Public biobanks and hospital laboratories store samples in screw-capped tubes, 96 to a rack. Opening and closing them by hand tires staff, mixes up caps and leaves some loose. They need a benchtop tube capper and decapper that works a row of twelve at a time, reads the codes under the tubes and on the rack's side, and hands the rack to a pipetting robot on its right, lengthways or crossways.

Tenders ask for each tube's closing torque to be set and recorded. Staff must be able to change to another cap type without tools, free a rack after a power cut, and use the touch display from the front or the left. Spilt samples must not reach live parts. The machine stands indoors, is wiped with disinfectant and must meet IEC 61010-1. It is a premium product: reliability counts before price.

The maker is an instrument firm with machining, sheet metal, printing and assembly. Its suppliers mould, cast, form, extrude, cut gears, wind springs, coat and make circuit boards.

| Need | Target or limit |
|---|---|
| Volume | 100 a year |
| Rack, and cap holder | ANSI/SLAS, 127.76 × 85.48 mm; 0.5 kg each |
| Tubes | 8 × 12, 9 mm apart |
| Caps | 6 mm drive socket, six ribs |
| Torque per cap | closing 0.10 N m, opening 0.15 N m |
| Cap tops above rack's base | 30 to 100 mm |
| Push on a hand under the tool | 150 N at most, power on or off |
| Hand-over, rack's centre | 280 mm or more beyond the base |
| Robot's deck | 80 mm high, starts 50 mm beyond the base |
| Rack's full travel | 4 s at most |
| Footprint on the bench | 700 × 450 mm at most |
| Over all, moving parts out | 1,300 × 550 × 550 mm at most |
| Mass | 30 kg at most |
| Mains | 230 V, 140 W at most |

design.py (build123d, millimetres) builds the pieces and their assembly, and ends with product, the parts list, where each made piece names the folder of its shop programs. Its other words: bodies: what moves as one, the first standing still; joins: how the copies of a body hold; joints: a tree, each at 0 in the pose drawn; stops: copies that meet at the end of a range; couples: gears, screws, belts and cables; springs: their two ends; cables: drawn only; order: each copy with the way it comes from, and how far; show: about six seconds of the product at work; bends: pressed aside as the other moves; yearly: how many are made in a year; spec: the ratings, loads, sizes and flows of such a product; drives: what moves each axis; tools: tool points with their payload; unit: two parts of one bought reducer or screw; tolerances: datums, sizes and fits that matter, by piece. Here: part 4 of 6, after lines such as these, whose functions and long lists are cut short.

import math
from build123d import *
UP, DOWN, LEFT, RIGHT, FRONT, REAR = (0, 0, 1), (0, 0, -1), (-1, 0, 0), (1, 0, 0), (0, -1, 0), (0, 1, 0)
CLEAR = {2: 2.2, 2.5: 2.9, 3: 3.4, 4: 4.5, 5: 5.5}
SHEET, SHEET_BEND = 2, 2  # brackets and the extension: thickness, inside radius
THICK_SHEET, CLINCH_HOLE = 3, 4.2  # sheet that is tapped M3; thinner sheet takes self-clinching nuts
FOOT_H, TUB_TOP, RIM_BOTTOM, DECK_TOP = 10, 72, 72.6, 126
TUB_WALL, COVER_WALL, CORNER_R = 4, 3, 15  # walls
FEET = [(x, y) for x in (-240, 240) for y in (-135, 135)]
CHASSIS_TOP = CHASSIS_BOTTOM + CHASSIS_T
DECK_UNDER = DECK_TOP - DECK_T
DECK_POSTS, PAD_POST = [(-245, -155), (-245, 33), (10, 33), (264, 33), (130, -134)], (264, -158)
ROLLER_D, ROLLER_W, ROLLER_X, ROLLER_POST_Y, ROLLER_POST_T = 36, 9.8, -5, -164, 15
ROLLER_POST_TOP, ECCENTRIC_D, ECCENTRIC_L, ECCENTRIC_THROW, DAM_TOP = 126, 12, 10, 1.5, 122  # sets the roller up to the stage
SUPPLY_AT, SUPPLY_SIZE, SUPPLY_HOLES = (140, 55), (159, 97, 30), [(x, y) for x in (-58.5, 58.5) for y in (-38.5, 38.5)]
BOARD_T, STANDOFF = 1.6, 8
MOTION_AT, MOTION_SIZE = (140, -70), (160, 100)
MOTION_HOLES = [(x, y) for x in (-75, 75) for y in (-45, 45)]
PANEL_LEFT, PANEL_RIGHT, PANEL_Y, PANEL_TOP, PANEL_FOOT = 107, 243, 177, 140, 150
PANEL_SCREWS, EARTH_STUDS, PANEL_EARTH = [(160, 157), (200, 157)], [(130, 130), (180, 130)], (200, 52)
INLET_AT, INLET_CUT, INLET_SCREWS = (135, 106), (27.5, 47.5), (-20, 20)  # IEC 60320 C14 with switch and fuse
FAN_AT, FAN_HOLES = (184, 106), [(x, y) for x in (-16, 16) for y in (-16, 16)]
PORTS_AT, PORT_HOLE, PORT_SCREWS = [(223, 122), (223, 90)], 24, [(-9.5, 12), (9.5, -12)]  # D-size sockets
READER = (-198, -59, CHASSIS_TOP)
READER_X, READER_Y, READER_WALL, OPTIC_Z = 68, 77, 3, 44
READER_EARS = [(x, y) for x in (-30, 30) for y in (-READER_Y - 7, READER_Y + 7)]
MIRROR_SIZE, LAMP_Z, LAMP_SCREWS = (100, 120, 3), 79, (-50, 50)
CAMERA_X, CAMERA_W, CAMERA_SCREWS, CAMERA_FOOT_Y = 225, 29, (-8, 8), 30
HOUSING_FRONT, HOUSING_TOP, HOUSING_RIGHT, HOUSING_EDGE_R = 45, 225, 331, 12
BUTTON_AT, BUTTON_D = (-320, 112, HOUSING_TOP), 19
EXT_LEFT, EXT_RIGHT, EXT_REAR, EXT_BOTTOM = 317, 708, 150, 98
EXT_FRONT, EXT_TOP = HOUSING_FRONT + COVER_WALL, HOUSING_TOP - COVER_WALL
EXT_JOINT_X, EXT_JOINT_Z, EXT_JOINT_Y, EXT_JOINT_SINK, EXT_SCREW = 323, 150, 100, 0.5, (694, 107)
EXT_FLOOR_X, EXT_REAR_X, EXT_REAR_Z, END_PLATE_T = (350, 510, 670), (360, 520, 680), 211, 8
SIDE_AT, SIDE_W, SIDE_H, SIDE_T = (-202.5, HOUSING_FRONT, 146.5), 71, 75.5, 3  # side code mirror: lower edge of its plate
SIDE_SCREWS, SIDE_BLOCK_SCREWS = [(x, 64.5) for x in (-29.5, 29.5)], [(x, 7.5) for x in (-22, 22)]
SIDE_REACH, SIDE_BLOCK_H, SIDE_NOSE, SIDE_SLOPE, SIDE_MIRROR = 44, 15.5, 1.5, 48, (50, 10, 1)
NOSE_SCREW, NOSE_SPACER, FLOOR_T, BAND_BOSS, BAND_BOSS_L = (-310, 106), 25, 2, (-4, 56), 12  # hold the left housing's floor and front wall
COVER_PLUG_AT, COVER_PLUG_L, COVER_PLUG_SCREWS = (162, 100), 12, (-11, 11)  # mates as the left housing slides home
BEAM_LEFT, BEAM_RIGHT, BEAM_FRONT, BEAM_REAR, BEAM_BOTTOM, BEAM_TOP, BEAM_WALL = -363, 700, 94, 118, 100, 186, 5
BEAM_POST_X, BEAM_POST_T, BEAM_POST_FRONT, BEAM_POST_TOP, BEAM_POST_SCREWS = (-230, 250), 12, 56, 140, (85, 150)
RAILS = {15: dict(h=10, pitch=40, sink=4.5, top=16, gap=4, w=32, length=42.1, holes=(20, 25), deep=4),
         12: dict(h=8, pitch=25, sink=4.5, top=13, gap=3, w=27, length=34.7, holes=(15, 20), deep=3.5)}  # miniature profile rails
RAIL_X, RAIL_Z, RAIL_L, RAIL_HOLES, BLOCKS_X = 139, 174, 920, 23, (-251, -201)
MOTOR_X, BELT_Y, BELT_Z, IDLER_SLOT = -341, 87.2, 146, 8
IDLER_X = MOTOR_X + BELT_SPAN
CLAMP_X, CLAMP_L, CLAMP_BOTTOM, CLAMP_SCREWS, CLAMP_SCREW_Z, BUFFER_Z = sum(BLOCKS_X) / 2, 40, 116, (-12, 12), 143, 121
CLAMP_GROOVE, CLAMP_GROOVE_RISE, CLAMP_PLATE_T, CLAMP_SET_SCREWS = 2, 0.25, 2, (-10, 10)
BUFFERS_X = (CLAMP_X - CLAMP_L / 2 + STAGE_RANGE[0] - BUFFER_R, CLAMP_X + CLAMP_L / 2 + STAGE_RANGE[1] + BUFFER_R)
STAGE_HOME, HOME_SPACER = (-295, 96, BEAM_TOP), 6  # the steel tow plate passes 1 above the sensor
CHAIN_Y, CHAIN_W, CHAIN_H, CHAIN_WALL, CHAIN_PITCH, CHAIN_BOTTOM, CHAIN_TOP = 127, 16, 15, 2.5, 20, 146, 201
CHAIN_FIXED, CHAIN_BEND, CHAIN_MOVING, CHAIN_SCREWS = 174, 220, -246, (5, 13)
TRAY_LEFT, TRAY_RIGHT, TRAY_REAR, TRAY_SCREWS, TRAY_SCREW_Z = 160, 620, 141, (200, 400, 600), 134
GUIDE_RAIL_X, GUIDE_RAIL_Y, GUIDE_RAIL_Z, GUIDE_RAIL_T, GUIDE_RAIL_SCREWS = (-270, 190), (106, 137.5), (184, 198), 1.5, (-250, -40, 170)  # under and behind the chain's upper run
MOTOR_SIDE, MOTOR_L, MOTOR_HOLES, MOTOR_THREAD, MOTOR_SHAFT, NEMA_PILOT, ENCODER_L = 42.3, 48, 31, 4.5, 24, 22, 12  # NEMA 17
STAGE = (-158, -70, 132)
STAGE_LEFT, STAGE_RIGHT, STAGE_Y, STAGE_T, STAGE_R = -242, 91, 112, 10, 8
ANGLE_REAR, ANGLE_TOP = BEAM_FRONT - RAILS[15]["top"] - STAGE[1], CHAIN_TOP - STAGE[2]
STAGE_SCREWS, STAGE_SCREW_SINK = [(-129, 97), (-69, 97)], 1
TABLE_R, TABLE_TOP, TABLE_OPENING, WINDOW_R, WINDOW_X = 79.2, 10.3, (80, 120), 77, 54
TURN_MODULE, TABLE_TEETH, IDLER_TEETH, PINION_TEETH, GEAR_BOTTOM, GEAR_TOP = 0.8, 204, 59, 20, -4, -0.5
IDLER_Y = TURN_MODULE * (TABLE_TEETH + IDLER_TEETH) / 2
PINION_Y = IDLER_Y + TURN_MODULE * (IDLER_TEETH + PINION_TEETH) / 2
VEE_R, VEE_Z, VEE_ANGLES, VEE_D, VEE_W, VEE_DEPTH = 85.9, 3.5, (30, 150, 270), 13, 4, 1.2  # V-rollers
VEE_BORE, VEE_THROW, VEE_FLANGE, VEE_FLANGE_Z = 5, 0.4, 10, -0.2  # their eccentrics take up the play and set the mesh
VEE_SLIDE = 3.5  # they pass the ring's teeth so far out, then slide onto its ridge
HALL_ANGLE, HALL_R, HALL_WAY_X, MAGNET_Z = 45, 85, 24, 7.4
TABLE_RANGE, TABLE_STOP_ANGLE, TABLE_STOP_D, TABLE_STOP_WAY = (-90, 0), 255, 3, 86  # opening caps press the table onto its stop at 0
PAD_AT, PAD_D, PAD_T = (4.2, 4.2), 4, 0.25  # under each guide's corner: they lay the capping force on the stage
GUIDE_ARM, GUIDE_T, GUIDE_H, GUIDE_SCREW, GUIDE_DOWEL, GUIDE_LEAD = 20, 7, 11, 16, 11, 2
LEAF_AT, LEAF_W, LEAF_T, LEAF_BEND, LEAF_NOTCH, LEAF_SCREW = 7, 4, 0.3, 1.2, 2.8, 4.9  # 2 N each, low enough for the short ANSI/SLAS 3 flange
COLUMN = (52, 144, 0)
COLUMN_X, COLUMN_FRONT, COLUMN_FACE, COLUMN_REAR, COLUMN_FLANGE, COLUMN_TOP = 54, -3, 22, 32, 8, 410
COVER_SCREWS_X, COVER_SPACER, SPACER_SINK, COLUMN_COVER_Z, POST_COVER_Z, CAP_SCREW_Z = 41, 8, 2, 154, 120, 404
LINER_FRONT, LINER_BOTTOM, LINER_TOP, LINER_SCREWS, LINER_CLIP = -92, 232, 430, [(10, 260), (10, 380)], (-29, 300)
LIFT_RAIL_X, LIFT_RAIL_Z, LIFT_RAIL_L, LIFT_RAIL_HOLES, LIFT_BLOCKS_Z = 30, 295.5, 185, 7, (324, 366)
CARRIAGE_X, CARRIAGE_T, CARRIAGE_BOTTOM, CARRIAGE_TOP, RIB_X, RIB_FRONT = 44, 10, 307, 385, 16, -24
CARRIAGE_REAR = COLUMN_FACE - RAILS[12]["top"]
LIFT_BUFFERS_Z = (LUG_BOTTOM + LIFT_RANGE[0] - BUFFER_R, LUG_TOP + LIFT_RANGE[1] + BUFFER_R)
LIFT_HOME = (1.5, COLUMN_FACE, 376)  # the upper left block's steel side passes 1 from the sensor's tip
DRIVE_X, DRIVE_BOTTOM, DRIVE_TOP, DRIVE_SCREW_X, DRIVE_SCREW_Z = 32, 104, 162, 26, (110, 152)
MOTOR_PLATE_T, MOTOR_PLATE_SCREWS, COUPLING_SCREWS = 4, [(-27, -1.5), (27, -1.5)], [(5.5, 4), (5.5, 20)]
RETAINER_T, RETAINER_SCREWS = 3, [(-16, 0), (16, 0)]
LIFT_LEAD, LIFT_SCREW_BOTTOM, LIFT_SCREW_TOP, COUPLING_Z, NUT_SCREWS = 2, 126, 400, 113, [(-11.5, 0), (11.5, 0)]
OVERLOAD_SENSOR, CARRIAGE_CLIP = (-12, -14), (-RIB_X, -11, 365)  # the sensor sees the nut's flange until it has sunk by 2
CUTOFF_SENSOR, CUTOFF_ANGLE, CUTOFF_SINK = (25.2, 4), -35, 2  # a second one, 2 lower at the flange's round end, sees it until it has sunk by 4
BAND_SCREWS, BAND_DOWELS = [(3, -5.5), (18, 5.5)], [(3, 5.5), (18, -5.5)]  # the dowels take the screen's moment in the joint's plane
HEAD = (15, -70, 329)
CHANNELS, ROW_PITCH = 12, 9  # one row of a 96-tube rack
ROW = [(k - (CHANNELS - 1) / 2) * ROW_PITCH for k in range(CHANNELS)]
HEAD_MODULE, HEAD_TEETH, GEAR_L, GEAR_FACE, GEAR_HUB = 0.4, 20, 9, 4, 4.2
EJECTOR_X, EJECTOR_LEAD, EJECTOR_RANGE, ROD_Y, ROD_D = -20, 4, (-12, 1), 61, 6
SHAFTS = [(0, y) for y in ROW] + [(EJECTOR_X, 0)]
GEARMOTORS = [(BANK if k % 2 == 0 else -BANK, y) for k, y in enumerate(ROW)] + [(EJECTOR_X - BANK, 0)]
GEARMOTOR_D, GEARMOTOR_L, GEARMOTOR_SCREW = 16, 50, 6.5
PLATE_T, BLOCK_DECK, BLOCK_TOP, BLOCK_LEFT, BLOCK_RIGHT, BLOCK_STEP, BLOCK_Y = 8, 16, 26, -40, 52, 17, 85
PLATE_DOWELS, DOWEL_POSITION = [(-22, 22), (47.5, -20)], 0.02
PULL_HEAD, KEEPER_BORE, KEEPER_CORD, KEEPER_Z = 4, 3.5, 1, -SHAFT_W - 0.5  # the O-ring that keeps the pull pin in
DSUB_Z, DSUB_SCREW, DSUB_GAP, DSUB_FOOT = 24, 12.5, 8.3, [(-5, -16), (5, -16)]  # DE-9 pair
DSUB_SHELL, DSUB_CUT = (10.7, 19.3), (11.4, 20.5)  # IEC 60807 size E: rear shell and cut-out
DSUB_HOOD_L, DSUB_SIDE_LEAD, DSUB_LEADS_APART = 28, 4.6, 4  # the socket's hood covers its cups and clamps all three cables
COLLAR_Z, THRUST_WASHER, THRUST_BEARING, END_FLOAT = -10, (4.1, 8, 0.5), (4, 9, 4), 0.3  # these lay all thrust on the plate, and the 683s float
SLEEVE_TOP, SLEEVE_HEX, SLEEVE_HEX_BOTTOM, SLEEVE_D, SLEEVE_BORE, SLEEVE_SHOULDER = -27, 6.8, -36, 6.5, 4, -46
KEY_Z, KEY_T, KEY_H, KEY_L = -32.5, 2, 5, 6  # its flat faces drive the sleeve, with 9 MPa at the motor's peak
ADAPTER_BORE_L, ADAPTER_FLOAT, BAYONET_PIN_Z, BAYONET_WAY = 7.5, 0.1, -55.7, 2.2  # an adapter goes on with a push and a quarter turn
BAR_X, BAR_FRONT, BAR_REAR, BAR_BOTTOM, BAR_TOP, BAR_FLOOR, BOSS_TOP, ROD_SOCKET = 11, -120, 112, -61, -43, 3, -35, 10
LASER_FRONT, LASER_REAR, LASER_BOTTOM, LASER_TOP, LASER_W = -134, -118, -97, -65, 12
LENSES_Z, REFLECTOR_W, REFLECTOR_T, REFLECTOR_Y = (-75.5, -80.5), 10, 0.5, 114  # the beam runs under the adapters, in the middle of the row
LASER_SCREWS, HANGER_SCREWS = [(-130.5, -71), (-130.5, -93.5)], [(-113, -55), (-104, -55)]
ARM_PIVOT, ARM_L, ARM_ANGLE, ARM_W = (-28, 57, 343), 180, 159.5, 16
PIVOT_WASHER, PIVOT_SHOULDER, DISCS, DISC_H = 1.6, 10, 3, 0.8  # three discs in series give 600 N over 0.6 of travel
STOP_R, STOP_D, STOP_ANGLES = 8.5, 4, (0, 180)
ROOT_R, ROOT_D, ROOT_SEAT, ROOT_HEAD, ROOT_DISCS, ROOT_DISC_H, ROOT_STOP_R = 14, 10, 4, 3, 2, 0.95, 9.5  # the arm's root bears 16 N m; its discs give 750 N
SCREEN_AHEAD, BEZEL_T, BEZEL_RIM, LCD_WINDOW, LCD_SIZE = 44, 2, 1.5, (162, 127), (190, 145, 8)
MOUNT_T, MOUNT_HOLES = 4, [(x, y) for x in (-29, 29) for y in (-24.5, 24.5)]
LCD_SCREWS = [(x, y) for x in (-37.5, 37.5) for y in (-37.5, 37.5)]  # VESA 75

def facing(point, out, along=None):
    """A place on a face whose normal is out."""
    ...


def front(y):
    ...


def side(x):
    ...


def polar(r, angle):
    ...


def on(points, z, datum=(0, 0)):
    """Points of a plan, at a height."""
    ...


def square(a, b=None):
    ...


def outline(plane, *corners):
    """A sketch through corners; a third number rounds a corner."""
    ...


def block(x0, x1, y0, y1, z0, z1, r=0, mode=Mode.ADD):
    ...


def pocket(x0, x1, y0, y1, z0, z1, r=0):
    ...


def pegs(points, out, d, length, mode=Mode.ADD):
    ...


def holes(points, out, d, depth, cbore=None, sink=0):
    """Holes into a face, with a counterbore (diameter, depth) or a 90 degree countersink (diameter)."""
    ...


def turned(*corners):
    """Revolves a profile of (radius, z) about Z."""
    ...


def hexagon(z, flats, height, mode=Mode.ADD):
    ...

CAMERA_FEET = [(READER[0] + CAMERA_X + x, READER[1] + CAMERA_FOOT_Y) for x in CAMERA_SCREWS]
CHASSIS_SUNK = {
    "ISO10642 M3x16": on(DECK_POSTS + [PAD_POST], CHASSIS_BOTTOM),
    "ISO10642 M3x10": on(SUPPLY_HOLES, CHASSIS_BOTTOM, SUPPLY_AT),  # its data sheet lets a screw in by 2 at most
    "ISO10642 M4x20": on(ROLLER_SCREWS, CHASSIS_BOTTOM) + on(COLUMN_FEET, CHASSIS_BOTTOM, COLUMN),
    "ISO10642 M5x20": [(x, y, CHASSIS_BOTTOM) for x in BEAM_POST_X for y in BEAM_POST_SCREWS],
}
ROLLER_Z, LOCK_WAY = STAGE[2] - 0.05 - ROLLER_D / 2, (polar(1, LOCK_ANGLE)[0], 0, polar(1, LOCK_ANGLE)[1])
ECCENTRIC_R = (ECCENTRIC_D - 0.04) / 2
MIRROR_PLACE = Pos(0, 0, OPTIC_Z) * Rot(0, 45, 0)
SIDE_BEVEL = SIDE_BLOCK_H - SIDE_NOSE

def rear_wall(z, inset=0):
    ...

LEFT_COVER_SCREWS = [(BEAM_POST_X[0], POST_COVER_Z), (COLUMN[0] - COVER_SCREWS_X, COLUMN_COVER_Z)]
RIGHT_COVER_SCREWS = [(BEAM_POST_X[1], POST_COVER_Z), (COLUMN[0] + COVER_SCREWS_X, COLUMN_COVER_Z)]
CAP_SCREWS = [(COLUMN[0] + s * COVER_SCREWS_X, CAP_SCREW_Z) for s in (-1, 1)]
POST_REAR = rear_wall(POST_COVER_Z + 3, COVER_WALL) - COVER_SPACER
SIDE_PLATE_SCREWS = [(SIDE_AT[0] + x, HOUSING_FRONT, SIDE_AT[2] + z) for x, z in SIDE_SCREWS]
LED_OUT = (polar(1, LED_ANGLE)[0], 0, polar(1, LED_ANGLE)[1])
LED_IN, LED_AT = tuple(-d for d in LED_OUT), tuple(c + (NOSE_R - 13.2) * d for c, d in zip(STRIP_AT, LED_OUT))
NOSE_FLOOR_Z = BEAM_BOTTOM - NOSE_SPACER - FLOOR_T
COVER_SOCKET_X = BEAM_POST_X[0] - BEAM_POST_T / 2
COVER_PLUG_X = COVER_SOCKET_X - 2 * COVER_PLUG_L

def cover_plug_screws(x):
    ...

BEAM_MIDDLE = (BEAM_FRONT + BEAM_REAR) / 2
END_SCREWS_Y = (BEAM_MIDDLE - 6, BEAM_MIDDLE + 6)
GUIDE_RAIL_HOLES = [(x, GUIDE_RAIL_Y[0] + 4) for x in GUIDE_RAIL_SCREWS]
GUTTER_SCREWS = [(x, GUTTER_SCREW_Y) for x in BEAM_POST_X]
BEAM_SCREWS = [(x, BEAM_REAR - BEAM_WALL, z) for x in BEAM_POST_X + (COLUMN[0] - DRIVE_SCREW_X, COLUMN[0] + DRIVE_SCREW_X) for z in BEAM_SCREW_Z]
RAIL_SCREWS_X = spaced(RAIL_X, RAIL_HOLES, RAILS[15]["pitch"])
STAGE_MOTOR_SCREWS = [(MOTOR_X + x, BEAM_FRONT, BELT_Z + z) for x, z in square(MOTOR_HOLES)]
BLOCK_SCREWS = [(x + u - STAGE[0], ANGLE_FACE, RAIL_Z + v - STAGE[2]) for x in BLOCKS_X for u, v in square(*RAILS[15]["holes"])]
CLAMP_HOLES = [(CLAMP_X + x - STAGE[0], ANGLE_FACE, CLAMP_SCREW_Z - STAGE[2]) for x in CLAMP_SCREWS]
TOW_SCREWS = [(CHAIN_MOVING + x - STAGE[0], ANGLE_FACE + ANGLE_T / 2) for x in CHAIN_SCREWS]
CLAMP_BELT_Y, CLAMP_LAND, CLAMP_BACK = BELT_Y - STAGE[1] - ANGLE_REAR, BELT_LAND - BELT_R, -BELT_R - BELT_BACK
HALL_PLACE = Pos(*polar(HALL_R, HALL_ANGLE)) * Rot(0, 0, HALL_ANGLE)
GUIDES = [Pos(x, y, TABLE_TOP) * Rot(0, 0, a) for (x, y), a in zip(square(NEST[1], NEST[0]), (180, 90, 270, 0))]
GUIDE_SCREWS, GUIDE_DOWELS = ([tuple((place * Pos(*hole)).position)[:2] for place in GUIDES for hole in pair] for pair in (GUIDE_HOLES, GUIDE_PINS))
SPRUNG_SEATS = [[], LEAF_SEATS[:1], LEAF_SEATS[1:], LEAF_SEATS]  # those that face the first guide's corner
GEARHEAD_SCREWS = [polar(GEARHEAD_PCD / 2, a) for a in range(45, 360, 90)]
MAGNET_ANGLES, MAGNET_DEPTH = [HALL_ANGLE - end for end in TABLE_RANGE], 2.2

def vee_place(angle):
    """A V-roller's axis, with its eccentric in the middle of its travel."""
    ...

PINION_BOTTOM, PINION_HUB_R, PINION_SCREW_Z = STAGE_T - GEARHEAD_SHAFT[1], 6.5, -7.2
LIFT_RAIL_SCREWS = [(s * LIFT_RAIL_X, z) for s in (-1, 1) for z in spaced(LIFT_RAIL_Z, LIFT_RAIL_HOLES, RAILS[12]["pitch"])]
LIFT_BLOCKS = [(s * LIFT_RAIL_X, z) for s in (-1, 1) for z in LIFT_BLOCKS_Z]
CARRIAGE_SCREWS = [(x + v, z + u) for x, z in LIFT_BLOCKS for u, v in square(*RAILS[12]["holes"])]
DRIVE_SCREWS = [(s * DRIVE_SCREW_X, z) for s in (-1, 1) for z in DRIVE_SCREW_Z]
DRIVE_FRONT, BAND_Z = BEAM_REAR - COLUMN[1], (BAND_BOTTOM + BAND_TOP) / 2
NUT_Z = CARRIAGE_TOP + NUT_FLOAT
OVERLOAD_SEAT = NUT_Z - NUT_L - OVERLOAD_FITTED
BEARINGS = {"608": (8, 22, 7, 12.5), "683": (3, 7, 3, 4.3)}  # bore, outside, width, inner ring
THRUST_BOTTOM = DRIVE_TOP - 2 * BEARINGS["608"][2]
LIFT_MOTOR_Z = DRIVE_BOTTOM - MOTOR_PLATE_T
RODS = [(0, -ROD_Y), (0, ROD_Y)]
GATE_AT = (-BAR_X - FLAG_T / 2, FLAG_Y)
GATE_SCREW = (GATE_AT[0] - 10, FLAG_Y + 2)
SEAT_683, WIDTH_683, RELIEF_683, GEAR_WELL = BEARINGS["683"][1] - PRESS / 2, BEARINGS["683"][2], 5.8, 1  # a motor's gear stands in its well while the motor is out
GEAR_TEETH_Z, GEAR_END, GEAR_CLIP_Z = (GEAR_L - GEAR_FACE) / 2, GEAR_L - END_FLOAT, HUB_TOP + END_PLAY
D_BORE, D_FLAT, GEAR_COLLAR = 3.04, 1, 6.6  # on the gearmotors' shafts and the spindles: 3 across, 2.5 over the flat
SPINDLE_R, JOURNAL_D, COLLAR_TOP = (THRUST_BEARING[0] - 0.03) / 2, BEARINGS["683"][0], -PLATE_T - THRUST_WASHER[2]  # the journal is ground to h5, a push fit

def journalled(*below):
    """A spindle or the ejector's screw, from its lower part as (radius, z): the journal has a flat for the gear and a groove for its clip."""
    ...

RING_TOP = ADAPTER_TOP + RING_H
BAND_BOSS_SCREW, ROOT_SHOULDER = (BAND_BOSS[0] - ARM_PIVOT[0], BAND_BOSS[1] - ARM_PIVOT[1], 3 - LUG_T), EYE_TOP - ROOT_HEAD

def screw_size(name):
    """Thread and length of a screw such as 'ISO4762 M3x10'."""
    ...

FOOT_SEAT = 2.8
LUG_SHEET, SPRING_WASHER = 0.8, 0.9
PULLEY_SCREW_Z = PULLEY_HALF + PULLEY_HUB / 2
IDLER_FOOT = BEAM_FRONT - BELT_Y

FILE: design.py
def make_cable_chain():
    middle, radius = (CHAIN_TOP + CHAIN_BOTTOM) / 2, (CHAIN_TOP - CHAIN_BOTTOM - CHAIN_H) / 2
    start = CHAIN_MOVING + sum(CHAIN_SCREWS)

    def run(height):
        outer, inner = radius + height / 2, radius - height / 2
        with BuildSketch(front(CHAIN_Y)) as band:
            with BuildLine():
                Polyline((CHAIN_BEND, middle + outer), (start, middle + outer), (start, middle + inner), (CHAIN_BEND, middle + inner))
                ThreePointArc((CHAIN_BEND, middle + inner), (CHAIN_BEND + inner, middle), (CHAIN_BEND, middle - inner))
                Polyline((CHAIN_BEND, middle - inner), (CHAIN_FIXED, middle - inner), (CHAIN_FIXED, middle - outer), (CHAIN_BEND, middle - outer))
                ThreePointArc((CHAIN_BEND, middle - outer), (CHAIN_BEND + outer, middle), (CHAIN_BEND, middle + outer))
            make_face()
        return band.sketch

    with BuildPart() as chain:
        extrude(run(CHAIN_H), CHAIN_W / 2, both=True)
        extrude(run(CHAIN_H - 2 * CHAIN_WALL), CHAIN_W / 2 - 2, both=True, mode=Mode.SUBTRACT)
        with BuildSketch(front(CHAIN_Y)):  # a window in each link
            with Locations(*[(x, middle + radius) for x in range(CHAIN_MOVING + 30, CHAIN_BEND, CHAIN_PITCH)], (CHAIN_FIXED + 30, middle - radius)):
                Rectangle(7, 8)
        extrude(amount=CHAIN_W, both=True, mode=Mode.SUBTRACT)
        pocket(CHAIN_FIXED, CHAIN_FIXED + sum(CHAIN_SCREWS), CHAIN_Y + 2 - CHAIN_W / 2, CHAIN_Y + CHAIN_W / 2 - 2, CHAIN_BOTTOM + CHAIN_WALL, CHAIN_BOTTOM + CHAIN_H)
        holes([(CHAIN_FIXED + x, CHAIN_Y, CHAIN_BOTTOM) for x in CHAIN_SCREWS], DOWN, 3.2, CHAIN_WALL)
    return chain.part


def make_chain_end():
    with BuildPart() as end:
        block(0, sum(CHAIN_SCREWS), -CHAIN_W / 2, CHAIN_W / 2, -CHAIN_H, 0)
        pocket(0, sum(CHAIN_SCREWS), 2 - CHAIN_W / 2, CHAIN_W / 2 - 2, -CHAIN_H, -CHAIN_WALL)
        holes([(x, 0, 0) for x in CHAIN_SCREWS], UP, 3.2, CHAIN_WALL)
    return end.part


def make_home_sensor():
    """Datum: under its screw; it senses at its far end, on its face or on its tip."""
    with BuildPart() as sensor:
        block(-17, 6, -4, 4, 0, 8, 1)
        holes([(0, 0, 8)], UP, 3.1, 8)
    return sensor.part


def make_vee_wheel():
    r, w = VEE_D / 2, VEE_W / 2
    with BuildPart() as wheel:
        turned((3.63, -w), (r, -w), (r, -VEE_DEPTH), (r - VEE_DEPTH, 0), (r, VEE_DEPTH), (r, w), (3.63, w), (3.63, 1.05), (4.15, 1.05), (4.15, -1.05), (3.63, -1.05))
    return wheel.part


def make_vee_hub():
    r, w = VEE_BORE / 2, VEE_W / 2
    with BuildPart() as hub:
        turned((r, -w), (3.6, -w), (3.6, -1), (4.1, -1), (4.1, 1), (3.6, 1), (3.6, w + 0.5), (r, w + 0.5))
    return hub.part


LOCK_NUT_Z = THRUST_BOTTOM - 4


def make_lift_screw():
    with BuildPart() as screw:
        turned((0, LIFT_SCREW_BOTTOM), (3, LIFT_SCREW_BOTTOM), (3, LOCK_NUT_Z - 4), (4, LOCK_NUT_Z - 4), (4, DRIVE_TOP), (5, DRIVE_TOP), (5, LIFT_SCREW_TOP - 1), (4, LIFT_SCREW_TOP), (0, LIFT_SCREW_TOP))
        hexagon(LIFT_SCREW_TOP, 4, -5, Mode.SUBTRACT)  # takes the key that winds the head up
    return screw.part


def make_flanged_nut(bore, body, length, flange, screw, hole):
    """Datum: under its flange, which has two screws at +-screw."""
    with BuildPart() as nut:
        with BuildSketch():
            SlotOverall(2 * screw + 8, body + 3)
        extrude(amount=flange)
        pegs([(0, 0, 0)], DOWN, body - 0.04, length)
        holes([(0, 0, flange)], UP, bore + 0.1, flange + length)
        holes([(s * screw, 0, flange) for s in (-1, 1)], UP, hole, flange)
    return nut.part


def make_coupling():
    with BuildPart() as coupling:
        turned((2.5, 0), (9, 0), (9, 8), (7.5, 8), (7.5, 16), (9, 16), (9, 24), (3, 24), (3, 12), (2.5, 12))
        holes([(x, 9, z) for x, z in COUPLING_SCREWS], REAR, 4.5, 6)  # clamp screws
    return coupling.part


THRUST_Z, SHAFT_WASHER = -PLATE_T - THRUST_BEARING[2], 1.2


def make_ejector_screw():
    low = BOSS_TOP - 9 + EJECTOR_RANGE[0]
    with BuildPart() as screw:
        journalled((0, low), (2.5, low), (3, low + 0.5), (3, THRUST_Z), (SPINDLE_R, THRUST_Z))
    return screw.part


def make_gearmotor():
    r = GEARMOTOR_D / 2
    with BuildPart() as motor:
        turned((1.53, 2), (2.98, 2), (2.98, 0), (r, 0), (r, -22), (r - 0.4, -22), (r - 0.4, -GEARMOTOR_L), (0, -GEARMOTOR_L), (0, -10.1), (4.1, -10.1), (4.1, -6.9), (1.53, -6.9))
        holes([(s * GEARMOTOR_SCREW, 0, 0) for s in (-1, 1)], UP, 2, 4)
    return motor.part


def make_gearmotor_shaft():
    reach = BLOCK_DECK + GEAR_WELL + WIDTH_683
    with BuildPart() as shaft:
        turned((0, -10), (4, -10), (4, -7), (1.5, -7), (1.5, reach - 0.3), (1.2, reach), (0, reach))
        pocket(D_FLAT, 2, -2, 2, 6, reach)
    return shaft.part


def make_light_gate():
    with BuildPart() as gate:
        block(-6.5, 6.5, -3, 3, -6.5, 0)
        block(-13, 0, -1, 4.5, -2, 0)
        pocket(-2, 2, -3, 3, -6.5, -2)
        holes([(GATE_SCREW[0] - GATE_AT[0], GATE_SCREW[1] - GATE_AT[1], 0)], UP, CLEAR[2], 2)
    return gate.part


LASER_CABLE = (-LASER_W / 2, (LASER_FRONT + LASER_REAR) / 2, LASER_TOP)


def make_laser_sensor():
    with BuildPart() as sensor:
        block(-LASER_W, 0, LASER_FRONT, LASER_REAR, LASER_BOTTOM, LASER_TOP)
        fillet(sensor.edges(), 1)
        with Locations(LASER_CABLE):
            Cone(3.8, 3, 2, align=(Align.CENTER, Align.CENTER, Align.MIN))
        holes([(0, y, z) for y, z in LASER_SCREWS], RIGHT, 3.2, LASER_W)
        holes([(-LASER_W / 2, LASER_REAR, z) for z in LENSES_Z], REAR, 4, 0.6)
    return sensor.part


CLIP_BAND = 1.2


def through_clip(d, reach=5):
    """Two points on the axis of a P-clip's cable."""
    return [(-8 - d / 2, y, d / 2 + CLIP_BAND) for y in (-reach, reach)]


def make_p_clip(d):
    mouth = through_clip(d)[0]
    with BuildPart() as clip:
        block(mouth[0], 5, -5, 5, 0, 2 * CLIP_BAND)
        pegs([mouth], REAR, d + 2 * CLIP_BAND, 10)
        pegs([mouth], REAR, d, 10, Mode.SUBTRACT)
        holes([(0, 0, 2 * CLIP_BAND)], UP, 4.4, 2 * CLIP_BAND)
    return clip.part


def make_dsub(plug):
    """Datum: the face of its bracket."""
    w, h = DSUB_SHELL
    with BuildPart() as dsub:
        block(-6.25, 6.25, -15.4, 15.4, 0, 1, 1)
        block(-w / 2, w / 2, -h / 2, h / 2, -9, 0, 2)
        if plug:
            block(-4.7, 4.7, -9, 9, 1, 7, 3)
            pocket(-4.2, 4.2, -8.5, 8.5, 1, 7, 2.5)
        else:
            block(-4, 4, -8.3, 8.3, 1, 7, 2.5)
        holes([(0, s * DSUB_SCREW, 1) for s in (-1, 1)], UP, 3.1, 1)
    return dsub.part


def make_dsub_hood():
    """Datum: that of its socket; it lies behind the bracket."""
    (w, h), face, end = DSUB_CUT, -THICK_SHEET, -THICK_SHEET - DSUB_HOOD_L
    with BuildPart() as hood:
        extrude(outline(side(0), (-15.5, face), (15.5, face), (15.5, face - 12), (6, end + 6), (6, end), (-9, end), (-9, end + 6), (-15.5, face - 12)), 8, both=True)
        pocket(-w / 2, w / 2, -h / 2, h / 2, face - 12, face, 1)
        holes([(0, 0, end)], DOWN, 6, DSUB_HOOD_L)
        holes([(x, -DSUB_SIDE_LEAD, end) for x in (0, -DSUB_LEADS_APART)], DOWN, 3, DSUB_HOOD_L)
        holes([(0, s * DSUB_SCREW, face) for s in (-1, 1)], UP, 2.5, 6)
    return hood.part


def make_keeper_ring():
    with BuildPart() as ring:
        Torus((KEEPER_BORE + KEEPER_CORD) / 2, KEEPER_CORD / 2)
    return ring.part


def make_touch_panel():
    (w, h, t), (x, y) = LCD_SIZE, (LCD_WINDOW[0] / 2 - 0.2, LCD_WINDOW[1] / 2 - 0.2)
    with BuildPart() as panel:
        block(-w / 2, w / 2, -h / 2, h / 2, -BEZEL_T - t, -BEZEL_T)
        block(-x, x, -y, y, -BEZEL_T, -0.5)
        holes(on(LCD_SCREWS, -BEZEL_T - t), DOWN, 3, 6)
    return panel.part


def make_computer():
    with BuildPart() as computer:
        block(-45, 45, -29, 29, 0, BOARD_T, 3)
        block(-12, 12, -12, 12, -5, 0)
        block(-45, -35, -20, 20, -6, 0)
        holes(on(MOUNT_HOLES, BOARD_T), UP, 3.2, BOARD_T)
    return computer.part


# ================================================================ where everything goes, in the order of assembly
PLACES, BODY_OF, JOINS, SCREWS = {}, {}, [], set()
HOME, ON_READER, ON_STAGE, ON_COLUMN, ON_HEAD = Location(), Pos(READER), Pos(STAGE), Pos(COLUMN), Pos(HEAD)


class Build:
    """The steps of the product, or of a group that is built aside. Places count from its datum."""

    def __init__(self, datum=HOME, body="frame"):
        self.datum, self.body, self.steps = datum, body, []

    def place(self, piece, places=HOME, body=None):
        """Copies of a piece; body is one name, or one for each copy."""
        places, names = places if isinstance(places, list) else [places], []
        for k, place in enumerate(places):
            PLACES.setdefault(piece, []).append(self.datum * (Pos(place) if isinstance(place, tuple) else place))
            names.append(f"{piece}-{len(PLACES[piece])}")
            BODY_OF[names[-1]] = body[k] if isinstance(body, list) else body or self.body
        return names

    def way(self, direction):
        return [round(c, 4) for c in (self.datum * Pos(direction)).position - self.datum.position]

    def step(self, copies, way=None, travel=60):
        self.steps.append({"put": copies, "from": self.way(way), "travel": travel} if way else {"put": copies})
        return copies

    def put(self, piece, places=HOME, way=None, travel=60, body=None):
        return self.step(self.place(piece, places, body), way, travel)

    def screw(self, size, points, out, body=None, reach=15):
        SCREWS.add(size)
        return self.put(size, [facing(p, out) for p in points], out, screw_size(size)[1] + reach, body)

    def mount(self, name, group, way, travel):
        self.steps.append({"group": name, "steps": group.steps})
        self.step(["@" + name], way, travel)

    def bearings(self, number, points, way, turning, seat=None):
        outer, inner = self.place(f"Bearing {number} outer", points), self.place(f"Bearing {number} inner", points, turning)
        for pair in zip(outer, inner):
            self.step(list(pair), way, 30)
        if seat:
            join(outer, seat, "press")
        return inner

    def buffers(self, points, out):
        places = [facing(p, out) for p in points]
        for pair in zip(self.place("Rubber foot", places), self.place("Foot washer", places)):
            self.step(list(pair), out, 20)
        self.screw("ISO4762 M4x12" if out == DOWN else "ISO4762 M4x8", [tuple((p * Pos(0, 0, FOOT_SEAT)).position) for p in places], out)
        return [f"Rubber foot-{len(PLACES['Rubber foot']) - k}" for k in range(len(points))][::-1]

    def pivot(self, place, fixed, put_moving, root=False):
        """A friction pivot: stop pins, washer, the moving piece, disc springs face to face, and shoulder screw."""
        washer, disc, screw = ("Root washer", "Root spring", "Root screw") if root else ("Friction washer", "Disc spring", "Shoulder screw")
        stop_r, shoulder, discs, h = (ROOT_STOP_R, ROOT_SHOULDER, ROOT_DISCS, ROOT_DISC_H) if root else (STOP_R, PIVOT_SHOULDER, DISCS, DISC_H)
        out, body = tuple(place.z_axis.direction), BODY_OF[fixed]
        pins = self.put("Stop pin", [place * Pos(*polar(stop_r, a), -8) for a in STOP_ANGLES], out, 20, body)
        join(pins, fixed, "press")
        washers = self.put(washer, place, out, 20, body)
        put_moving()
        for k in range(discs)[::-1]:
            self.put(disc, place * Pos(0, 0, shoulder - (k + 1 - k % 2) * h) * Rot(180 * (k % 2), 0, 0), out, 20, body)
        self.put(screw, place, out, 30, body)
        return pins[0], washers[0]

    def clinch(self, points, out, sheet):
        join(self.put("Clinch nut", [facing(p, out) for p in points], out, 10), sheet, "press")  # the sheet flows into the nut's groove

    def earth(self, points, out):
        """Lugs on bare metal, each under a spring washer."""
        self.put("Earth terminal", [facing(p, out) for p in points], out, 20)
        self.put("Spring washer M4", [facing(p, out) for p in lifted(points, out, LUG_SHEET)], out, 20)
        return lifted(points, out, LUG_SHEET + SPRING_WASHER)


def join(copies, others, how):
    others = [others] * len(copies) if isinstance(others, str) else others
    JOINS.extend([a, b, how] for a, b in zip(copies, others))


def lifted(points, way, by):
    return [tuple(c + by * d for c, d in zip(p, way)) for p in points]


# Set screws, the lock nut, and the screws of pivots, rollers, motors and rails go in with medium threadlocker.
machine = Build()
machine.put("Chassis")
machine.step([copy for piece in ("Power supply", "Terminal cover") for copy in machine.place(piece, (*SUPPLY_AT, CHASSIS_TOP))], UP)
machine.screw("ISO10642 M3x10", CHASSIS_SUNK["ISO10642 M3x10"], DOWN)
machine.put("Standoff M3x8", on(MOTION_HOLES, CHASSIS_TOP, MOTION_AT), UP, 20)
MOTION_Z = CHASSIS_TOP + STANDOFF
machine.put("Motion board", (*MOTION_AT, MOTION_Z), UP)
machine.screw("ISO7380 M3x6", on(MOTION_HOLES, MOTION_Z + BOARD_T, MOTION_AT), UP)
machine.screw("ISO4762 M4x8", machine.earth(on(EARTH_STUDS, CHASSIS_TOP), UP), UP)

ports = Build()
PANEL_INSIDE = PANEL_Y - THICK_SHEET
ports.put("Port panel")
ports.screw("ISO7380 M4x8", [(PANEL_EARTH[0], PANEL_Y, PANEL_EARTH[1])], REAR)
ports.put("Nut M4", [facing(p, FRONT) for p in ports.earth([(PANEL_EARTH[0], PANEL_INSIDE, PANEL_EARTH[1])], FRONT)], FRONT, 15)
AT_INLET = facing((INLET_AT[0], PANEL_Y, INLET_AT[1]), REAR, LEFT)
ports.put("Mains inlet", AT_INLET, REAR)
ports.screw("ISO10642 M3x6", [(INLET_AT[0] + x, PANEL_Y + 3, INLET_AT[1]) for x in INLET_SCREWS], REAR)
join(ports.put("Inlet boot", AT_INLET, FRONT), "Mains inlet-1", "press")
for piece, (x, z) in zip(("Ethernet port", "USB port"), PORTS_AT):
    ports.put(piece, facing((x, PANEL_Y, z), REAR), REAR)
    ports.screw("ISO7380 M3x6", [(x + u, PANEL_Y + 2, z - v) for u, v in PORT_SCREWS], REAR)
FAN_PLACE = facing((FAN_AT[0], PANEL_INSIDE, FAN_AT[1]), FRONT)
ports.step(ports.place("Fan frame", FAN_PLACE) + ports.place("Fan rotor", FAN_PLACE, "fan"), FRONT)
ports.screw("ISO7380 M3x14", [(FAN_AT[0] + u, PANEL_INSIDE - 10, FAN_AT[1] + v) for u, v in FAN_HOLES], FRONT)
machine.mount("ports", ports, UP, 150)
machine.screw("ISO4762 M4x8", on(PANEL_SCREWS, CHASSIS_TOP + THICK_SHEET), UP)

# the column with the lift
column = Build(ON_COLUMN)
column.put("Column")
join(column.put("Dowel 5x12", [facing((6 - COLUMN_X, y, BAND_Z + z), LEFT) for y, z in BAND_DOWELS], LEFT, 20), "Column-1", "press")
column.put("Lift rail", [facing((s * LIFT_RAIL_X, COLUMN_FACE, LIFT_RAIL_Z), FRONT, UP) for s in (-1, 1)], FRONT)
column.screw("ISO4762 M3x10", [(x, COLUMN_FACE - RAILS[12]["h"] + RAILS[12]["sink"], z) for x, z in LIFT_RAIL_SCREWS], FRONT)
column.put("Lift block", [facing((x, COLUMN_FACE, z), FRONT, UP) for x, z in LIFT_BLOCKS], UP, 110, "head")
LIFT_BUFFERS = column.buffers([(0, COLUMN_FACE, z) for z in LIFT_BUFFERS_Z], FRONT)
column.put("Lift sensor", facing(LIFT_HOME, FRONT), FRONT)
column.screw("ISO7380 M3x12", lifted([LIFT_HOME], FRONT, 8), FRONT)
lift, drive, lift_motor, liner = (Build(ON_COLUMN) for _ in range(4))
lift.put("Lift carriage", body="head")
AT_CARRIAGE_CLIP, AT_OVERLOAD_SENSOR = facing(CARRIAGE_CLIP, LEFT), facing((*OVERLOAD_SENSOR, CARRIAGE_TOP + HOME_SPACER), UP, LEFT)
lift.put("Overload spring", (0, 0, OVERLOAD_SEAT), UP, 60, "head")
lift.step(lift.place("Lift screw", HOME, "lift screw") + lift.place("Lift nut", (0, 0, NUT_Z), "lift nut"), UP, 300)
drive.put("Drive block")
drive.bearings("608", [(0, 0, THRUST_BOTTOM), (0, 0, THRUST_BOTTOM + BEARINGS["608"][2])], UP, "lift screw")
drive.put("Bearing retainer", (0, 0, DRIVE_TOP), UP)
drive.screw("ISO4762 M3x8", on(RETAINER_SCREWS, DRIVE_TOP + RETAINER_T), UP)
lift.mount("lift bearings", drive, DOWN, 50)
lift.put("Lock nut", (0, 0, LOCK_NUT_Z), DOWN, 55, "lift screw")
lift.put("Nut screw", on(NUT_SCREWS, CARRIAGE_TOP), UP, 30, "head")  # once the lead screw has drawn the nut down onto its spring
lift.put("Sensor spacer", (*OVERLOAD_SENSOR, CARRIAGE_TOP), UP, 20, "head")
lift.put("Overload sensor", AT_OVERLOAD_SENSOR, UP, 20, "head")
lift.screw("ISO7380 M3x20", on([OVERLOAD_SENSOR], CARRIAGE_TOP + HOME_SPACER + 8), UP, "head")
CUTOFF_SEAT = (*CUTOFF_SENSOR, CARRIAGE_TOP - CUTOFF_SINK)
AT_CUTOFF_SENSOR = Pos(*CUTOFF_SEAT) * Pos(0, 0, HOME_SPACER) * Rot(0, 0, CUTOFF_ANGLE)
lift.put("Sensor spacer", CUTOFF_SEAT, UP, 20, "head")
lift.put("Overload sensor", AT_CUTOFF_SENSOR, UP, 20, "head")
lift.screw("ISO7380 M3x20", lifted([CUTOFF_SEAT], UP, HOME_SPACER + 8), UP, "head")
lift.put("Coupling", (0, 0, COUPLING_Z), DOWN, 45, "lift screw")
lift_motor.put("Motor plate")
lift_motor.step(lift_motor.place("Stepper 42", (0, 0, LIFT_MOTOR_Z)) + lift_motor.place("Stepper 42 shaft", (0, 0, LIFT_MOTOR_Z), "lift screw"), DOWN, 30)
lift_motor.screw("ISO10642 M3x8", on(square(MOTOR_HOLES), DRIVE_BOTTOM), UP)
lift.mount("lift motor", lift_motor, DOWN, 30)
lift.screw("ISO4762 M4x12", on(MOTOR_PLATE_SCREWS, LIFT_MOTOR_Z), DOWN)
join(["Lift screw-1", "Stepper 42 shaft-1"], "Coupling-1", "clamp")
column.mount("lift", lift, FRONT, 60)
column.screw("ISO4762 M3x10", [(x, CARRIAGE_REAR - CARRIAGE_T + 3, z) for x, z in CARRIAGE_SCREWS], FRONT, "head")
column.put("Cable clip 6", AT_CARRIAGE_CLIP, LEFT, 20, "head")
column.screw("ISO7380 M4x8", lifted([CARRIAGE_CLIP], LEFT, 2 * CLIP_BAND), LEFT, "head")
column.screw("ISO10642 M5x20", [(x, COLUMN_REAR, z) for x, z in DRIVE_SCREWS], REAR)
AT_LINER_CLIP = facing((COLUMN_X, *LINER_CLIP), LEFT)
liner.put("Column liner")
liner.put("Cable clip 6", AT_LINER_CLIP, LEFT, 20)
liner.screw("ISO7380 M4x8", [(COLUMN_X - 2 * CLIP_BAND, *LINER_CLIP)], LEFT)
liner.put("Nut M4", facing((COLUMN_X + SHEET, *LINER_CLIP), RIGHT), RIGHT, 15)
column.mount("liner", liner, RIGHT, 30)
column.screw("ISO7380 M4x8", [(COLUMN_X + SHEET, y, z) for y, z in LINER_SCREWS], RIGHT)
machine.mount("column", column, UP, 150)
machine.screw("ISO10642 M4x20", CHASSIS_SUNK["ISO10642 M4x20"][2:], DOWN)
machine.put("Beam post", [(x, 0, 0) for x in BEAM_POST_X], UP, 130)
machine.screw("ISO10642 M5x20", CHASSIS_SUNK["ISO10642 M5x20"], DOWN)
machine.put("Cover socket", facing((COVER_SOCKET_X, *COVER_PLUG_AT), LEFT), LEFT, 20)
machine.screw("ISO4762 M3x6", cover_plug_screws(COVER_SOCKET_X - 2), LEFT)

# the beam with the stage's rail and belt
beam = Build()
beam.put("Beam")
beam.put("Stage rail", facing((RAIL_X, BEAM_FRONT, RAIL_Z), FRONT), FRONT)
beam.screw("ISO4762 M3x10", [(x, BEAM_FRONT - RAILS[15]["h"] + RAILS[15]["sink"], RAIL_Z) for x in RAIL_SCREWS_X], FRONT)
beam.put("Stage block", [facing((x, BEAM_FRONT, RAIL_Z), FRONT) for x in BLOCKS_X], LEFT, 200, "stage")
STAGE_MOTOR, AT_PULLEY, AT_IDLER = (facing((x, y, BELT_Z), FRONT) for x, y in ((MOTOR_X, BEAM_FRONT + BEAM_WALL), (MOTOR_X, BELT_Y), (IDLER_X, BELT_Y)))
beam.step(beam.place("Stepper 42", STAGE_MOTOR) + beam.place("Stepper 42 shaft", STAGE_MOTOR, "belt pulley"), REAR)
beam.screw("ISO4762 M3x8", STAGE_MOTOR_SCREWS, FRONT)
beam.put("Pulley", AT_PULLEY, FRONT, body="belt pulley")
beam.screw("ISO4026 M3x5", [(MOTOR_X + 7, BELT_Y - PULLEY_SCREW_Z, BELT_Z)], RIGHT, "belt pulley")
beam.put("Washer M5", facing((IDLER_X, BEAM_FRONT + 1, BELT_Z), FRONT), FRONT)
beam.step(beam.place("Idler hub", AT_IDLER) + beam.place("Idler pulley", AT_IDLER, "belt idler"), FRONT)
beam.screw("ISO4762 M5x45", [(IDLER_X, BELT_Y - IDLER_FOOT, BELT_Z)], FRONT)
beam.put("Washer M5", facing((IDLER_X, BEAM_REAR, BELT_Z), REAR), REAR)
beam.put("Nut M5", facing((IDLER_X, BEAM_REAR + 1, BELT_Z), REAR), REAR)
beam.steps.append({"put": beam.place("Belt", AT_PULLEY), "in_place": "wound"})  # laid over both pulleys, then tensioned to 30 N at the idler
beam.put("Standoff M4x25", facing((*NOSE_SCREW, BEAM_BOTTOM), DOWN), DOWN, 20)
STAGE_BUFFERS = beam.buffers([(x, BEAM_FRONT, BUFFER_Z) for x in BUFFERS_X], FRONT)
beam.put("Sensor spacer", STAGE_HOME, UP)
beam.put("Stage sensor", facing(*lifted([STAGE_HOME], UP, HOME_SPACER), UP, LEFT), UP)
beam.screw("ISO7380 M3x20", lifted([STAGE_HOME], UP, HOME_SPACER + 8), UP)
tray, CHAIN_FOOT = Build(), [(CHAIN_FIXED + x, CHAIN_Y) for x in CHAIN_SCREWS]
tray.put("Chain tray")
tray.clinch(on(CHAIN_FOOT, CHAIN_BOTTOM - SHEET), DOWN, "Chain tray-1")
beam.mount("chain tray", tray, REAR, 60)
beam.screw("ISO7380 M3x6", [(x, BEAM_REAR + SHEET, TRAY_SCREW_Z) for x in TRAY_SCREWS], REAR)
beam.step(beam.place("Cable chain") + beam.place("Chain end", (CHAIN_MOVING, CHAIN_Y, CHAIN_TOP), "stage"), REAR)
beam.screw("ISO7380 M3x6", on(CHAIN_FOOT, CHAIN_BOTTOM + CHAIN_WALL), UP)
beam.put("Tow plate", ON_STAGE, UP, body="stage")
CHAIN_END_SCREWS = beam.screw("ISO7380 M3x6", [(CHAIN_MOVING + x, CHAIN_Y, CHAIN_TOP - CHAIN_WALL) for x in CHAIN_SCREWS], DOWN, "stage")
beam.put("Chain guide", HOME, REAR)

beam.screw("ISO7380 M3x6", on(GUIDE_RAIL_HOLES, GUIDE_RAIL_Z[0] + GUIDE_RAIL_T), UP)
machine.mount("beam", beam, FRONT, 200)
machine.screw("ISO4762 M5x16", BEAM_SCREWS, FRONT)
clamp = Build(Pos(CLAMP_X, STAGE[1] + ANGLE_REAR, BELT_Z), "stage")  # its set screws are tightened once it is on the belt
clamp.put("Belt clamp")
clamp.put("Clamp plate", HOME, LEFT, 45)
clamp.screw("ISO4026 M4x10", [(x, CLAMP_BELT_Y, CLAMP_BACK - CLAMP_PLATE_T - 10) for x in CLAMP_SET_SCREWS], DOWN)
machine.mount("belt clamp", clamp, FRONT, 30)
machine.put("Gutter", HOME, FRONT, 120)
machine.screw("ISO7380 M4x8", on(GUTTER_SCREWS, BEAM_BOTTOM + SHEET), UP)

# the code reader
reader = Build(ON_READER)
reader.put("Reader box")
join(reader.put("Mirror", MIRROR_PLACE, UP, 110), "Reader box-1", "glue")
LAMPS = [facing((0, s * (READER_Y + BOARD_T), LAMP_Z), (0, -s, 0)) for s in (-1, 1)]
for place, out in zip(LAMPS, (FRONT, REAR)):
    reader.put("Lamp board", place, out)
    reader.screw("TAPPING 2.9x9.5", [tuple((place * Pos(x, 0)).position) for x in LAMP_SCREWS], out)
machine.mount("reader", reader, UP, 200)
machine.screw("ISO4762 M4x10", on(READER_EARS, CHASSIS_TOP + 4, READER), UP)
camera = Build(ON_READER * Pos(CAMERA_X, 0))
camera.put("Camera bracket")
camera.put("Camera", (0, 0, OPTIC_Z), FRONT)
camera.screw("ISO7380 M3x6", [(x, CAMERA_W / 2 + SHEET, OPTIC_Z) for x in CAMERA_SCREWS], REAR)
machine.mount("camera", camera, UP, 100)
machine.screw("ISO4762 M4x8", on(CAMERA_FEET, CHASSIS_TOP + SHEET), UP)

# posts, shells and deck
roller = Build()
AT_ROLLER = facing((ROLLER_X, ROLLER_POST_Y, ROLLER_Z), FRONT)
roller.put("Roller post", (ROLLER_X, ROLLER_POST_Y, CHASSIS_TOP))
roller.put("Roller eccentric", AT_ROLLER * Pos(ECCENTRIC_THROW, 0), REAR, 20)
roller.put("Support roller", AT_ROLLER * Pos(0, 0, 0.1), FRONT, body="support roller")
roller.put("Shoulder screw", AT_ROLLER, FRONT)
machine.mount("roller", roller, UP, 120)
machine.screw("ISO10642 M4x20", CHASSIS_SUNK["ISO10642 M4x20"][:2], DOWN)
machine.put("Deck post", on(DECK_POSTS + [PAD_POST], CHASSIS_TOP), UP, 110)
machine.screw("ISO10642 M3x16", CHASSIS_SUNK["ISO10642 M3x16"], DOWN)
machine.put("Lower shell", HOME, DOWN, 80)
machine.buffers(on(FEET, FOOT_H), DOWN)
machine.put("Upper shell", HOME, UP, 150)
machine.screw("ISO7380 M3x10", on([PAD_POST], DECK_UNDER), UP)
machine.put("Deck", HOME, UP, 100)
machine.screw("ISO10642 M3x12", on(DECK_POSTS, DECK_TOP), UP)
join(machine.put("Window", (*READER[:2], DECK_TOP), UP), "Upper shell-1", "glue")

# the stage
riding = Build(ON_STAGE, "stage")
riding.steps = machine.steps
riding.steps.append({"put": riding.place("Stage bracket"), "path": [[0, -26, 0], [0, 0, 120]]})
riding.screw("ISO4762 M3x12", lifted(BLOCK_SCREWS, REAR, 1), FRONT)
riding.screw("ISO4762 M3x16", CLAMP_HOLES, FRONT)
riding.screw("ISO7380 M3x8", on(TOW_SCREWS, ANGLE_TOP + THICK_SHEET), UP)

stage = Build(ON_STAGE, "stage")
stage.put("Stage")
join(stage.put("Hall switch", HALL_PLACE * Pos(0, 0, STAGE_T - 1.5), DOWN), "Stage-1", "glue")
table = Build(ON_STAGE, "turntable")
table.put("Turntable")
for a in MAGNET_ANGLES:
    join(table.put("Magnet", facing((*polar(TABLE_R - MAGNET_DEPTH, a), MAGNET_Z), (*polar(1, a), 0), UP), (*polar(1, a), 0)), "Turntable-1", "glue")
STOP_WAY = (*polar(1, TABLE_STOP_ANGLE), 0)
join(table.put("Table stop", facing((*polar(TABLE_R - 6, TABLE_STOP_ANGLE), VEE_Z), STOP_WAY, UP), STOP_WAY, 20), "Turntable-1", "press")
join(table.put("Guide dowel", on(GUIDE_DOWELS, TABLE_TOP - 3), UP, 15), "Turntable-1", "press")
stage.mount("turntable", table, DOWN, 30)
VEES = [f"vee roller {k + 1}" for k in range(len(VEE_ANGLES))]
for a, body in zip(VEE_ANGLES, VEES):
    vee = Build(ON_STAGE * vee_place(a), "stage")
    vee.put("Vee eccentric")
    vee.step(vee.place("V-roller hub", (0, 0, VEE_Z)) + vee.place("V-roller", (0, 0, VEE_Z), body), UP, 15)
    stage.steps += [{"group": body, "steps": vee.steps}, {"put": ["@" + body], "path": [[round(c, 3) for c in polar(VEE_SLIDE, a)] + [0], [0, 0, -20]]}]
stage.screw("ISO7380 M3x10", on([polar(VEE_R, a) for a in VEE_ANGLES], VEE_FLANGE_Z), DOWN)
for k, place in enumerate(GUIDES):
    guide = Build(ON_STAGE * place, "turntable")
    corner = guide.put("Rack guide")
    join(guide.put("Slide pad", (*PAD_AT, -PAD_T), DOWN, 10), corner, "glue")
    for seat in SPRUNG_SEATS[k]:
        guide.put("Rack spring", seat, UP, 20)
        guide.screw("ISO4762 M2x4", [tuple((seat * Pos(0, LEAF_SCREW, GUIDE_H + LEAF_T)).position)], UP)
    stage.mount(f"rack guide {k + 1}", guide, UP, 30)
stage.screw("ISO4762 M3x12", on(GUIDE_SCREWS, GEAR_BOTTOM + 8), DOWN, "turntable")
AT_PINION = Pos(0, PINION_Y) * Rot(0, 0, 180 / PINION_TEETH)
stage.step(stage.place("Stepper 28", facing((0, PINION_Y, STAGE_T), DOWN)) + stage.place("Stepper 28 shaft", AT_PINION * facing((0, 0, STAGE_T), DOWN), "turn pinion"), UP)
stage.screw("ISO4762 M3x10", on(GEARHEAD_SCREWS, 4, (0, PINION_Y)), DOWN)
stage.put("Pinion", AT_PINION, DOWN, body="turn pinion")
SCREWS.add("ISO4026 M3x4")
stage.put("ISO4026 M3x4", AT_PINION * facing((PINION_HUB_R, 0, PINION_SCREW_Z), RIGHT), (*polar(1, 180 / PINION_TEETH), 0), 20, "turn pinion")
stage.put("Idler gear", Pos(0, IDLER_Y) * Rot(0, 0, 90), DOWN, body="turn idler")
join(stage.put("Idler stud", (0, IDLER_Y, 0), DOWN), "Stage-1", "press")
machine.mount("stage", stage, UP, 100)
riding.screw("ISO4762 M4x10", on(STAGE_SCREWS, STAGE_T - STAGE_SCREW_SINK), UP)
# the stage's right end is run onto the roller; the eccentric is set to a 0.05 feeler, and locked
machine.screw("ISO4026 M4x6", lifted([(ROLLER_X + ECCENTRIC_THROW, ROLLER_POST_Y + ECCENTRIC_L / 2, ROLLER_Z)], LOCK_WAY, ECCENTRIC_R + 6), LOCK_WAY)

# the extension and the covers
machine.put("Screen bracket", ARM_PIVOT, LEFT)
machine.screw("ISO4762 M4x12", [(COLUMN[0] - COLUMN_X - 4, COLUMN[1] + y, BAND_Z + z) for y, z in BAND_SCREWS], LEFT)
periscope = Build(Pos(SIDE_AT))
periscope.put("Side plate")
periscope.put("Side block", HOME, FRONT)
periscope.screw("ISO10642 M3x10", [(x, 0, z) for x, z in SIDE_BLOCK_SCREWS], REAR)
SLOPE, DOWN_SLOPE = (0, *polar(1, 270 - SIDE_SLOPE)), (0, *polar(1, -SIDE_SLOPE))
AT_SIDE_MIRROR = facing(*lifted([(0, -SIDE_REACH, SIDE_BEVEL)], DOWN_SLOPE, SIDE_MIRROR[1] / 2), SLOPE) * Pos(0, 0, SIDE_MIRROR[2])
join(periscope.put("Side mirror", AT_SIDE_MIRROR, SLOPE), "Side block-1", "glue")
status = Build()
status.put("Light strip")
join(status.put("Status lamp", facing(LED_AT, LED_OUT, REAR), LED_IN, 15), "Light strip-1", "glue")
nose = Build()
nose.put("Left housing")
nose.mount("status light", status, LED_OUT, 30)
join(["Light strip-1"], "Left housing-1", "glue")
nose.put("Stop button", BUTTON_AT, UP)
nose.put("Button nut", lifted([BUTTON_AT], DOWN, COVER_WALL + 3), DOWN, 40)
nose.mount("side code mirror", periscope, FRONT, 30)
nose.screw("ISO4762 M3x10", lifted(SIDE_PLATE_SCREWS, FRONT, SIDE_T), FRONT)
nose.put("Nut M3", [facing(p, REAR) for p in lifted(SIDE_PLATE_SCREWS, REAR, COVER_WALL)], REAR, 15)
join(nose.put("Plug tab", HOME, DOWN, 50), "Left housing-1", "glue")
nose.put("Cover plug", facing((COVER_PLUG_X, *COVER_PLUG_AT), RIGHT), RIGHT, 20)
nose.screw("TAPPING 2.9x9.5", cover_plug_screws(COVER_PLUG_X + 2), RIGHT)
join(nose.put("Nose floor", HOME, DOWN, 20), "Left housing-1", "glue")
end = Build()
end.put("Right housing")
join(end.put("End floor", HOME, DOWN, 20), "Right housing-1", "glue")


def cover_screws(points):
    machine.screw("ISO7380 M4x8", [(x, rear_wall(z - 2), z) for x, z in points], REAR)


for (x, z), y in zip(LEFT_COVER_SCREWS + RIGHT_COVER_SCREWS, (POST_REAR, COLUMN[1] + COLUMN_REAR - SPACER_SINK) * 2):
    machine.put("Standoff M4x8", facing((x, y, z), REAR), REAR, 20)
machine.mount("nose", nose, LEFT, 480)
cover_screws(LEFT_COVER_SCREWS)
machine.screw("ISO7380 M4x6", on([NOSE_SCREW], NOSE_FLOOR_Z), DOWN)
machine.screw("TAPPING 2.9x9.5", [tuple(Vector(ARM_PIVOT) + Vector(BAND_BOSS_SCREW))], UP, reach=30)
machine.mount("housing end", end, RIGHT, 680)
cover_screws(RIGHT_COVER_SCREWS)
trough, lid = Build(), Build()
trough.put("Extension floor")
trough.clinch([(EXT_SCREW[0], EXT_FRONT + 2 * SHEET, EXT_SCREW[1])], REAR, "Extension floor-1")
trough.clinch([(x, EXT_REAR - 2 * SHEET, EXT_REAR_Z) for x in EXT_REAR_X], FRONT, "Extension floor-1")
machine.mount("extension floor", trough, RIGHT, 420)
machine.screw("ISO7380 M4x8", [(x, BEAM_MIDDLE, EXT_BOTTOM) for x in EXT_FLOOR_X], DOWN)
lid.put("Extension cover")
lid.clinch([(EXT_JOINT_X, EXT_FRONT + SHEET, EXT_JOINT_Z)], REAR, "Extension cover-1")
lid.clinch([(EXT_JOINT_X, EXT_JOINT_Y, EXT_TOP - SHEET)], DOWN, "Extension cover-1")
machine.mount("extension cover", lid, RIGHT, 400)
machine.screw("ISO7380 M3x6", [(EXT_SCREW[0], EXT_FRONT, EXT_SCREW[1])], FRONT)
machine.screw("ISO7380 M3x6", [(x, EXT_REAR, EXT_REAR_Z) for x in EXT_REAR_X], REAR)
machine.screw("ISO7380 M3x6", [(EXT_JOINT_X, HOUSING_FRONT + EXT_JOINT_SINK, EXT_JOINT_Z)], FRONT)
machine.screw("ISO7380 M3x8", [(EXT_JOINT_X, EXT_JOINT_Y, HOUSING_TOP)], UP)
machine.put("End plate", (BEAM_RIGHT, 0, 0), RIGHT)
machine.screw("ISO10642 M4x20", [(BEAM_RIGHT + END_PLATE_T, y, BELT_Z) for y in END_SCREWS_Y], RIGHT)
machine.put("Tower cap", HOME, UP, 100)
machine.screw("ISO7380 M4x10", [(x, rear_wall(z - 2), z) for x, z in CAP_SCREWS], REAR)

# the head, built aside
SPINDLES, TIPS, ROTORS = ([f"{name} {k + 1}" for k in range(CHANNELS)] for name in ("spindle", "tip", "rotor"))
TURNING, DRIVING = SPINDLES + ["ejector screw"], ROTORS + ["ejector rotor"]
head = Build(ON_HEAD, "head")
head.put("Head plate")
join(head.put("Dowel 5x12", on(PLATE_DOWELS, -6), UP), "Head plate-1", "press")
join(head.put("Rod bush", on(RODS, -PLATE_T), DOWN), "Head plate-1", "press")
head.bearings("683", on(SHAFTS, -WIDTH_683) + on(GEARMOTORS, -GEAR_WELL - WIDTH_683), UP, TURNING + DRIVING, "Head plate-1")
head.put("Light gate", (*GATE_AT, -PLATE_T), DOWN)
head.screw("ISO4762 M2x8", on([GATE_SCREW], -PLATE_T - 2), DOWN)
shafts, springs, sleeves = [], [], []
for y, spindle, tip in zip(ROW, SPINDLES, TIPS):  # each channel is pinned on the bench, in a V-block
    channel = Build(ON_HEAD * Pos(0, y), spindle)
    shafts += channel.put("Spindle")
    springs += channel.put("Spindle spring", (0, 0, SLEEVE_TOP), DOWN, 35)
    sleeves += channel.put("Sleeve", HOME, DOWN, 20, tip)
    join(channel.put("Drive key", facing((0, 0, KEY_Z), RIGHT, UP), RIGHT, 15), shafts[-1], "press")
    channel.put("Bayonet spring", (0, 0, RING_TOP), DOWN, 20, tip)
    channel.put("Lock ring", HOME, DOWN, 15, tip)
    channel.put("Adapter", HOME, DOWN, 15, tip)
    join(channel.put("Bayonet pin", facing((-3, 0, BAYONET_PIN_Z), RIGHT), RIGHT, 15, tip), sleeves[-1], "press")
    channel.put("Thrust washer", (0, 0, COLLAR_TOP), UP, 25)
    head.mount(spindle, channel, DOWN, 30)
feed = Build(ON_HEAD * Pos(EJECTOR_X, 0), "ejector screw")
feed.step(feed.place("Ejector screw") + feed.place("Ejector nut", Pos(0, 0, BOSS_TOP) * Rot(0, 0, 90), "ejector"))
feed.step(feed.place("Thrust bearing washer", (0, 0, THRUST_Z)) + feed.place("Thrust bearing", (0, 0, THRUST_Z + SHAFT_WASHER), "head"), UP, 30)
head.mount("ejector screw", feed, DOWN, 30)
for at, body in zip(SHAFTS, TURNING):
    head.put("Head gear", (*at, 0), UP, 20, body)
    head.put("Gear clip", (*at, GEAR_CLIP_Z), LEFT, 10, body)
IN_MESH = [Pos(p) * Rot(0, 0, 180 / HEAD_TEETH) for p in on(GEARMOTORS, 0)]
motor_gears = head.put("Motor gear", IN_MESH, UP, 20, DRIVING)

gearbox = Build(ON_HEAD, "head")  # its bearings slip onto the shafts
gearbox.put("Head block")
gearbox.bearings("683", on(SHAFTS, GEAR_L), DOWN, TURNING, "Head block-1")
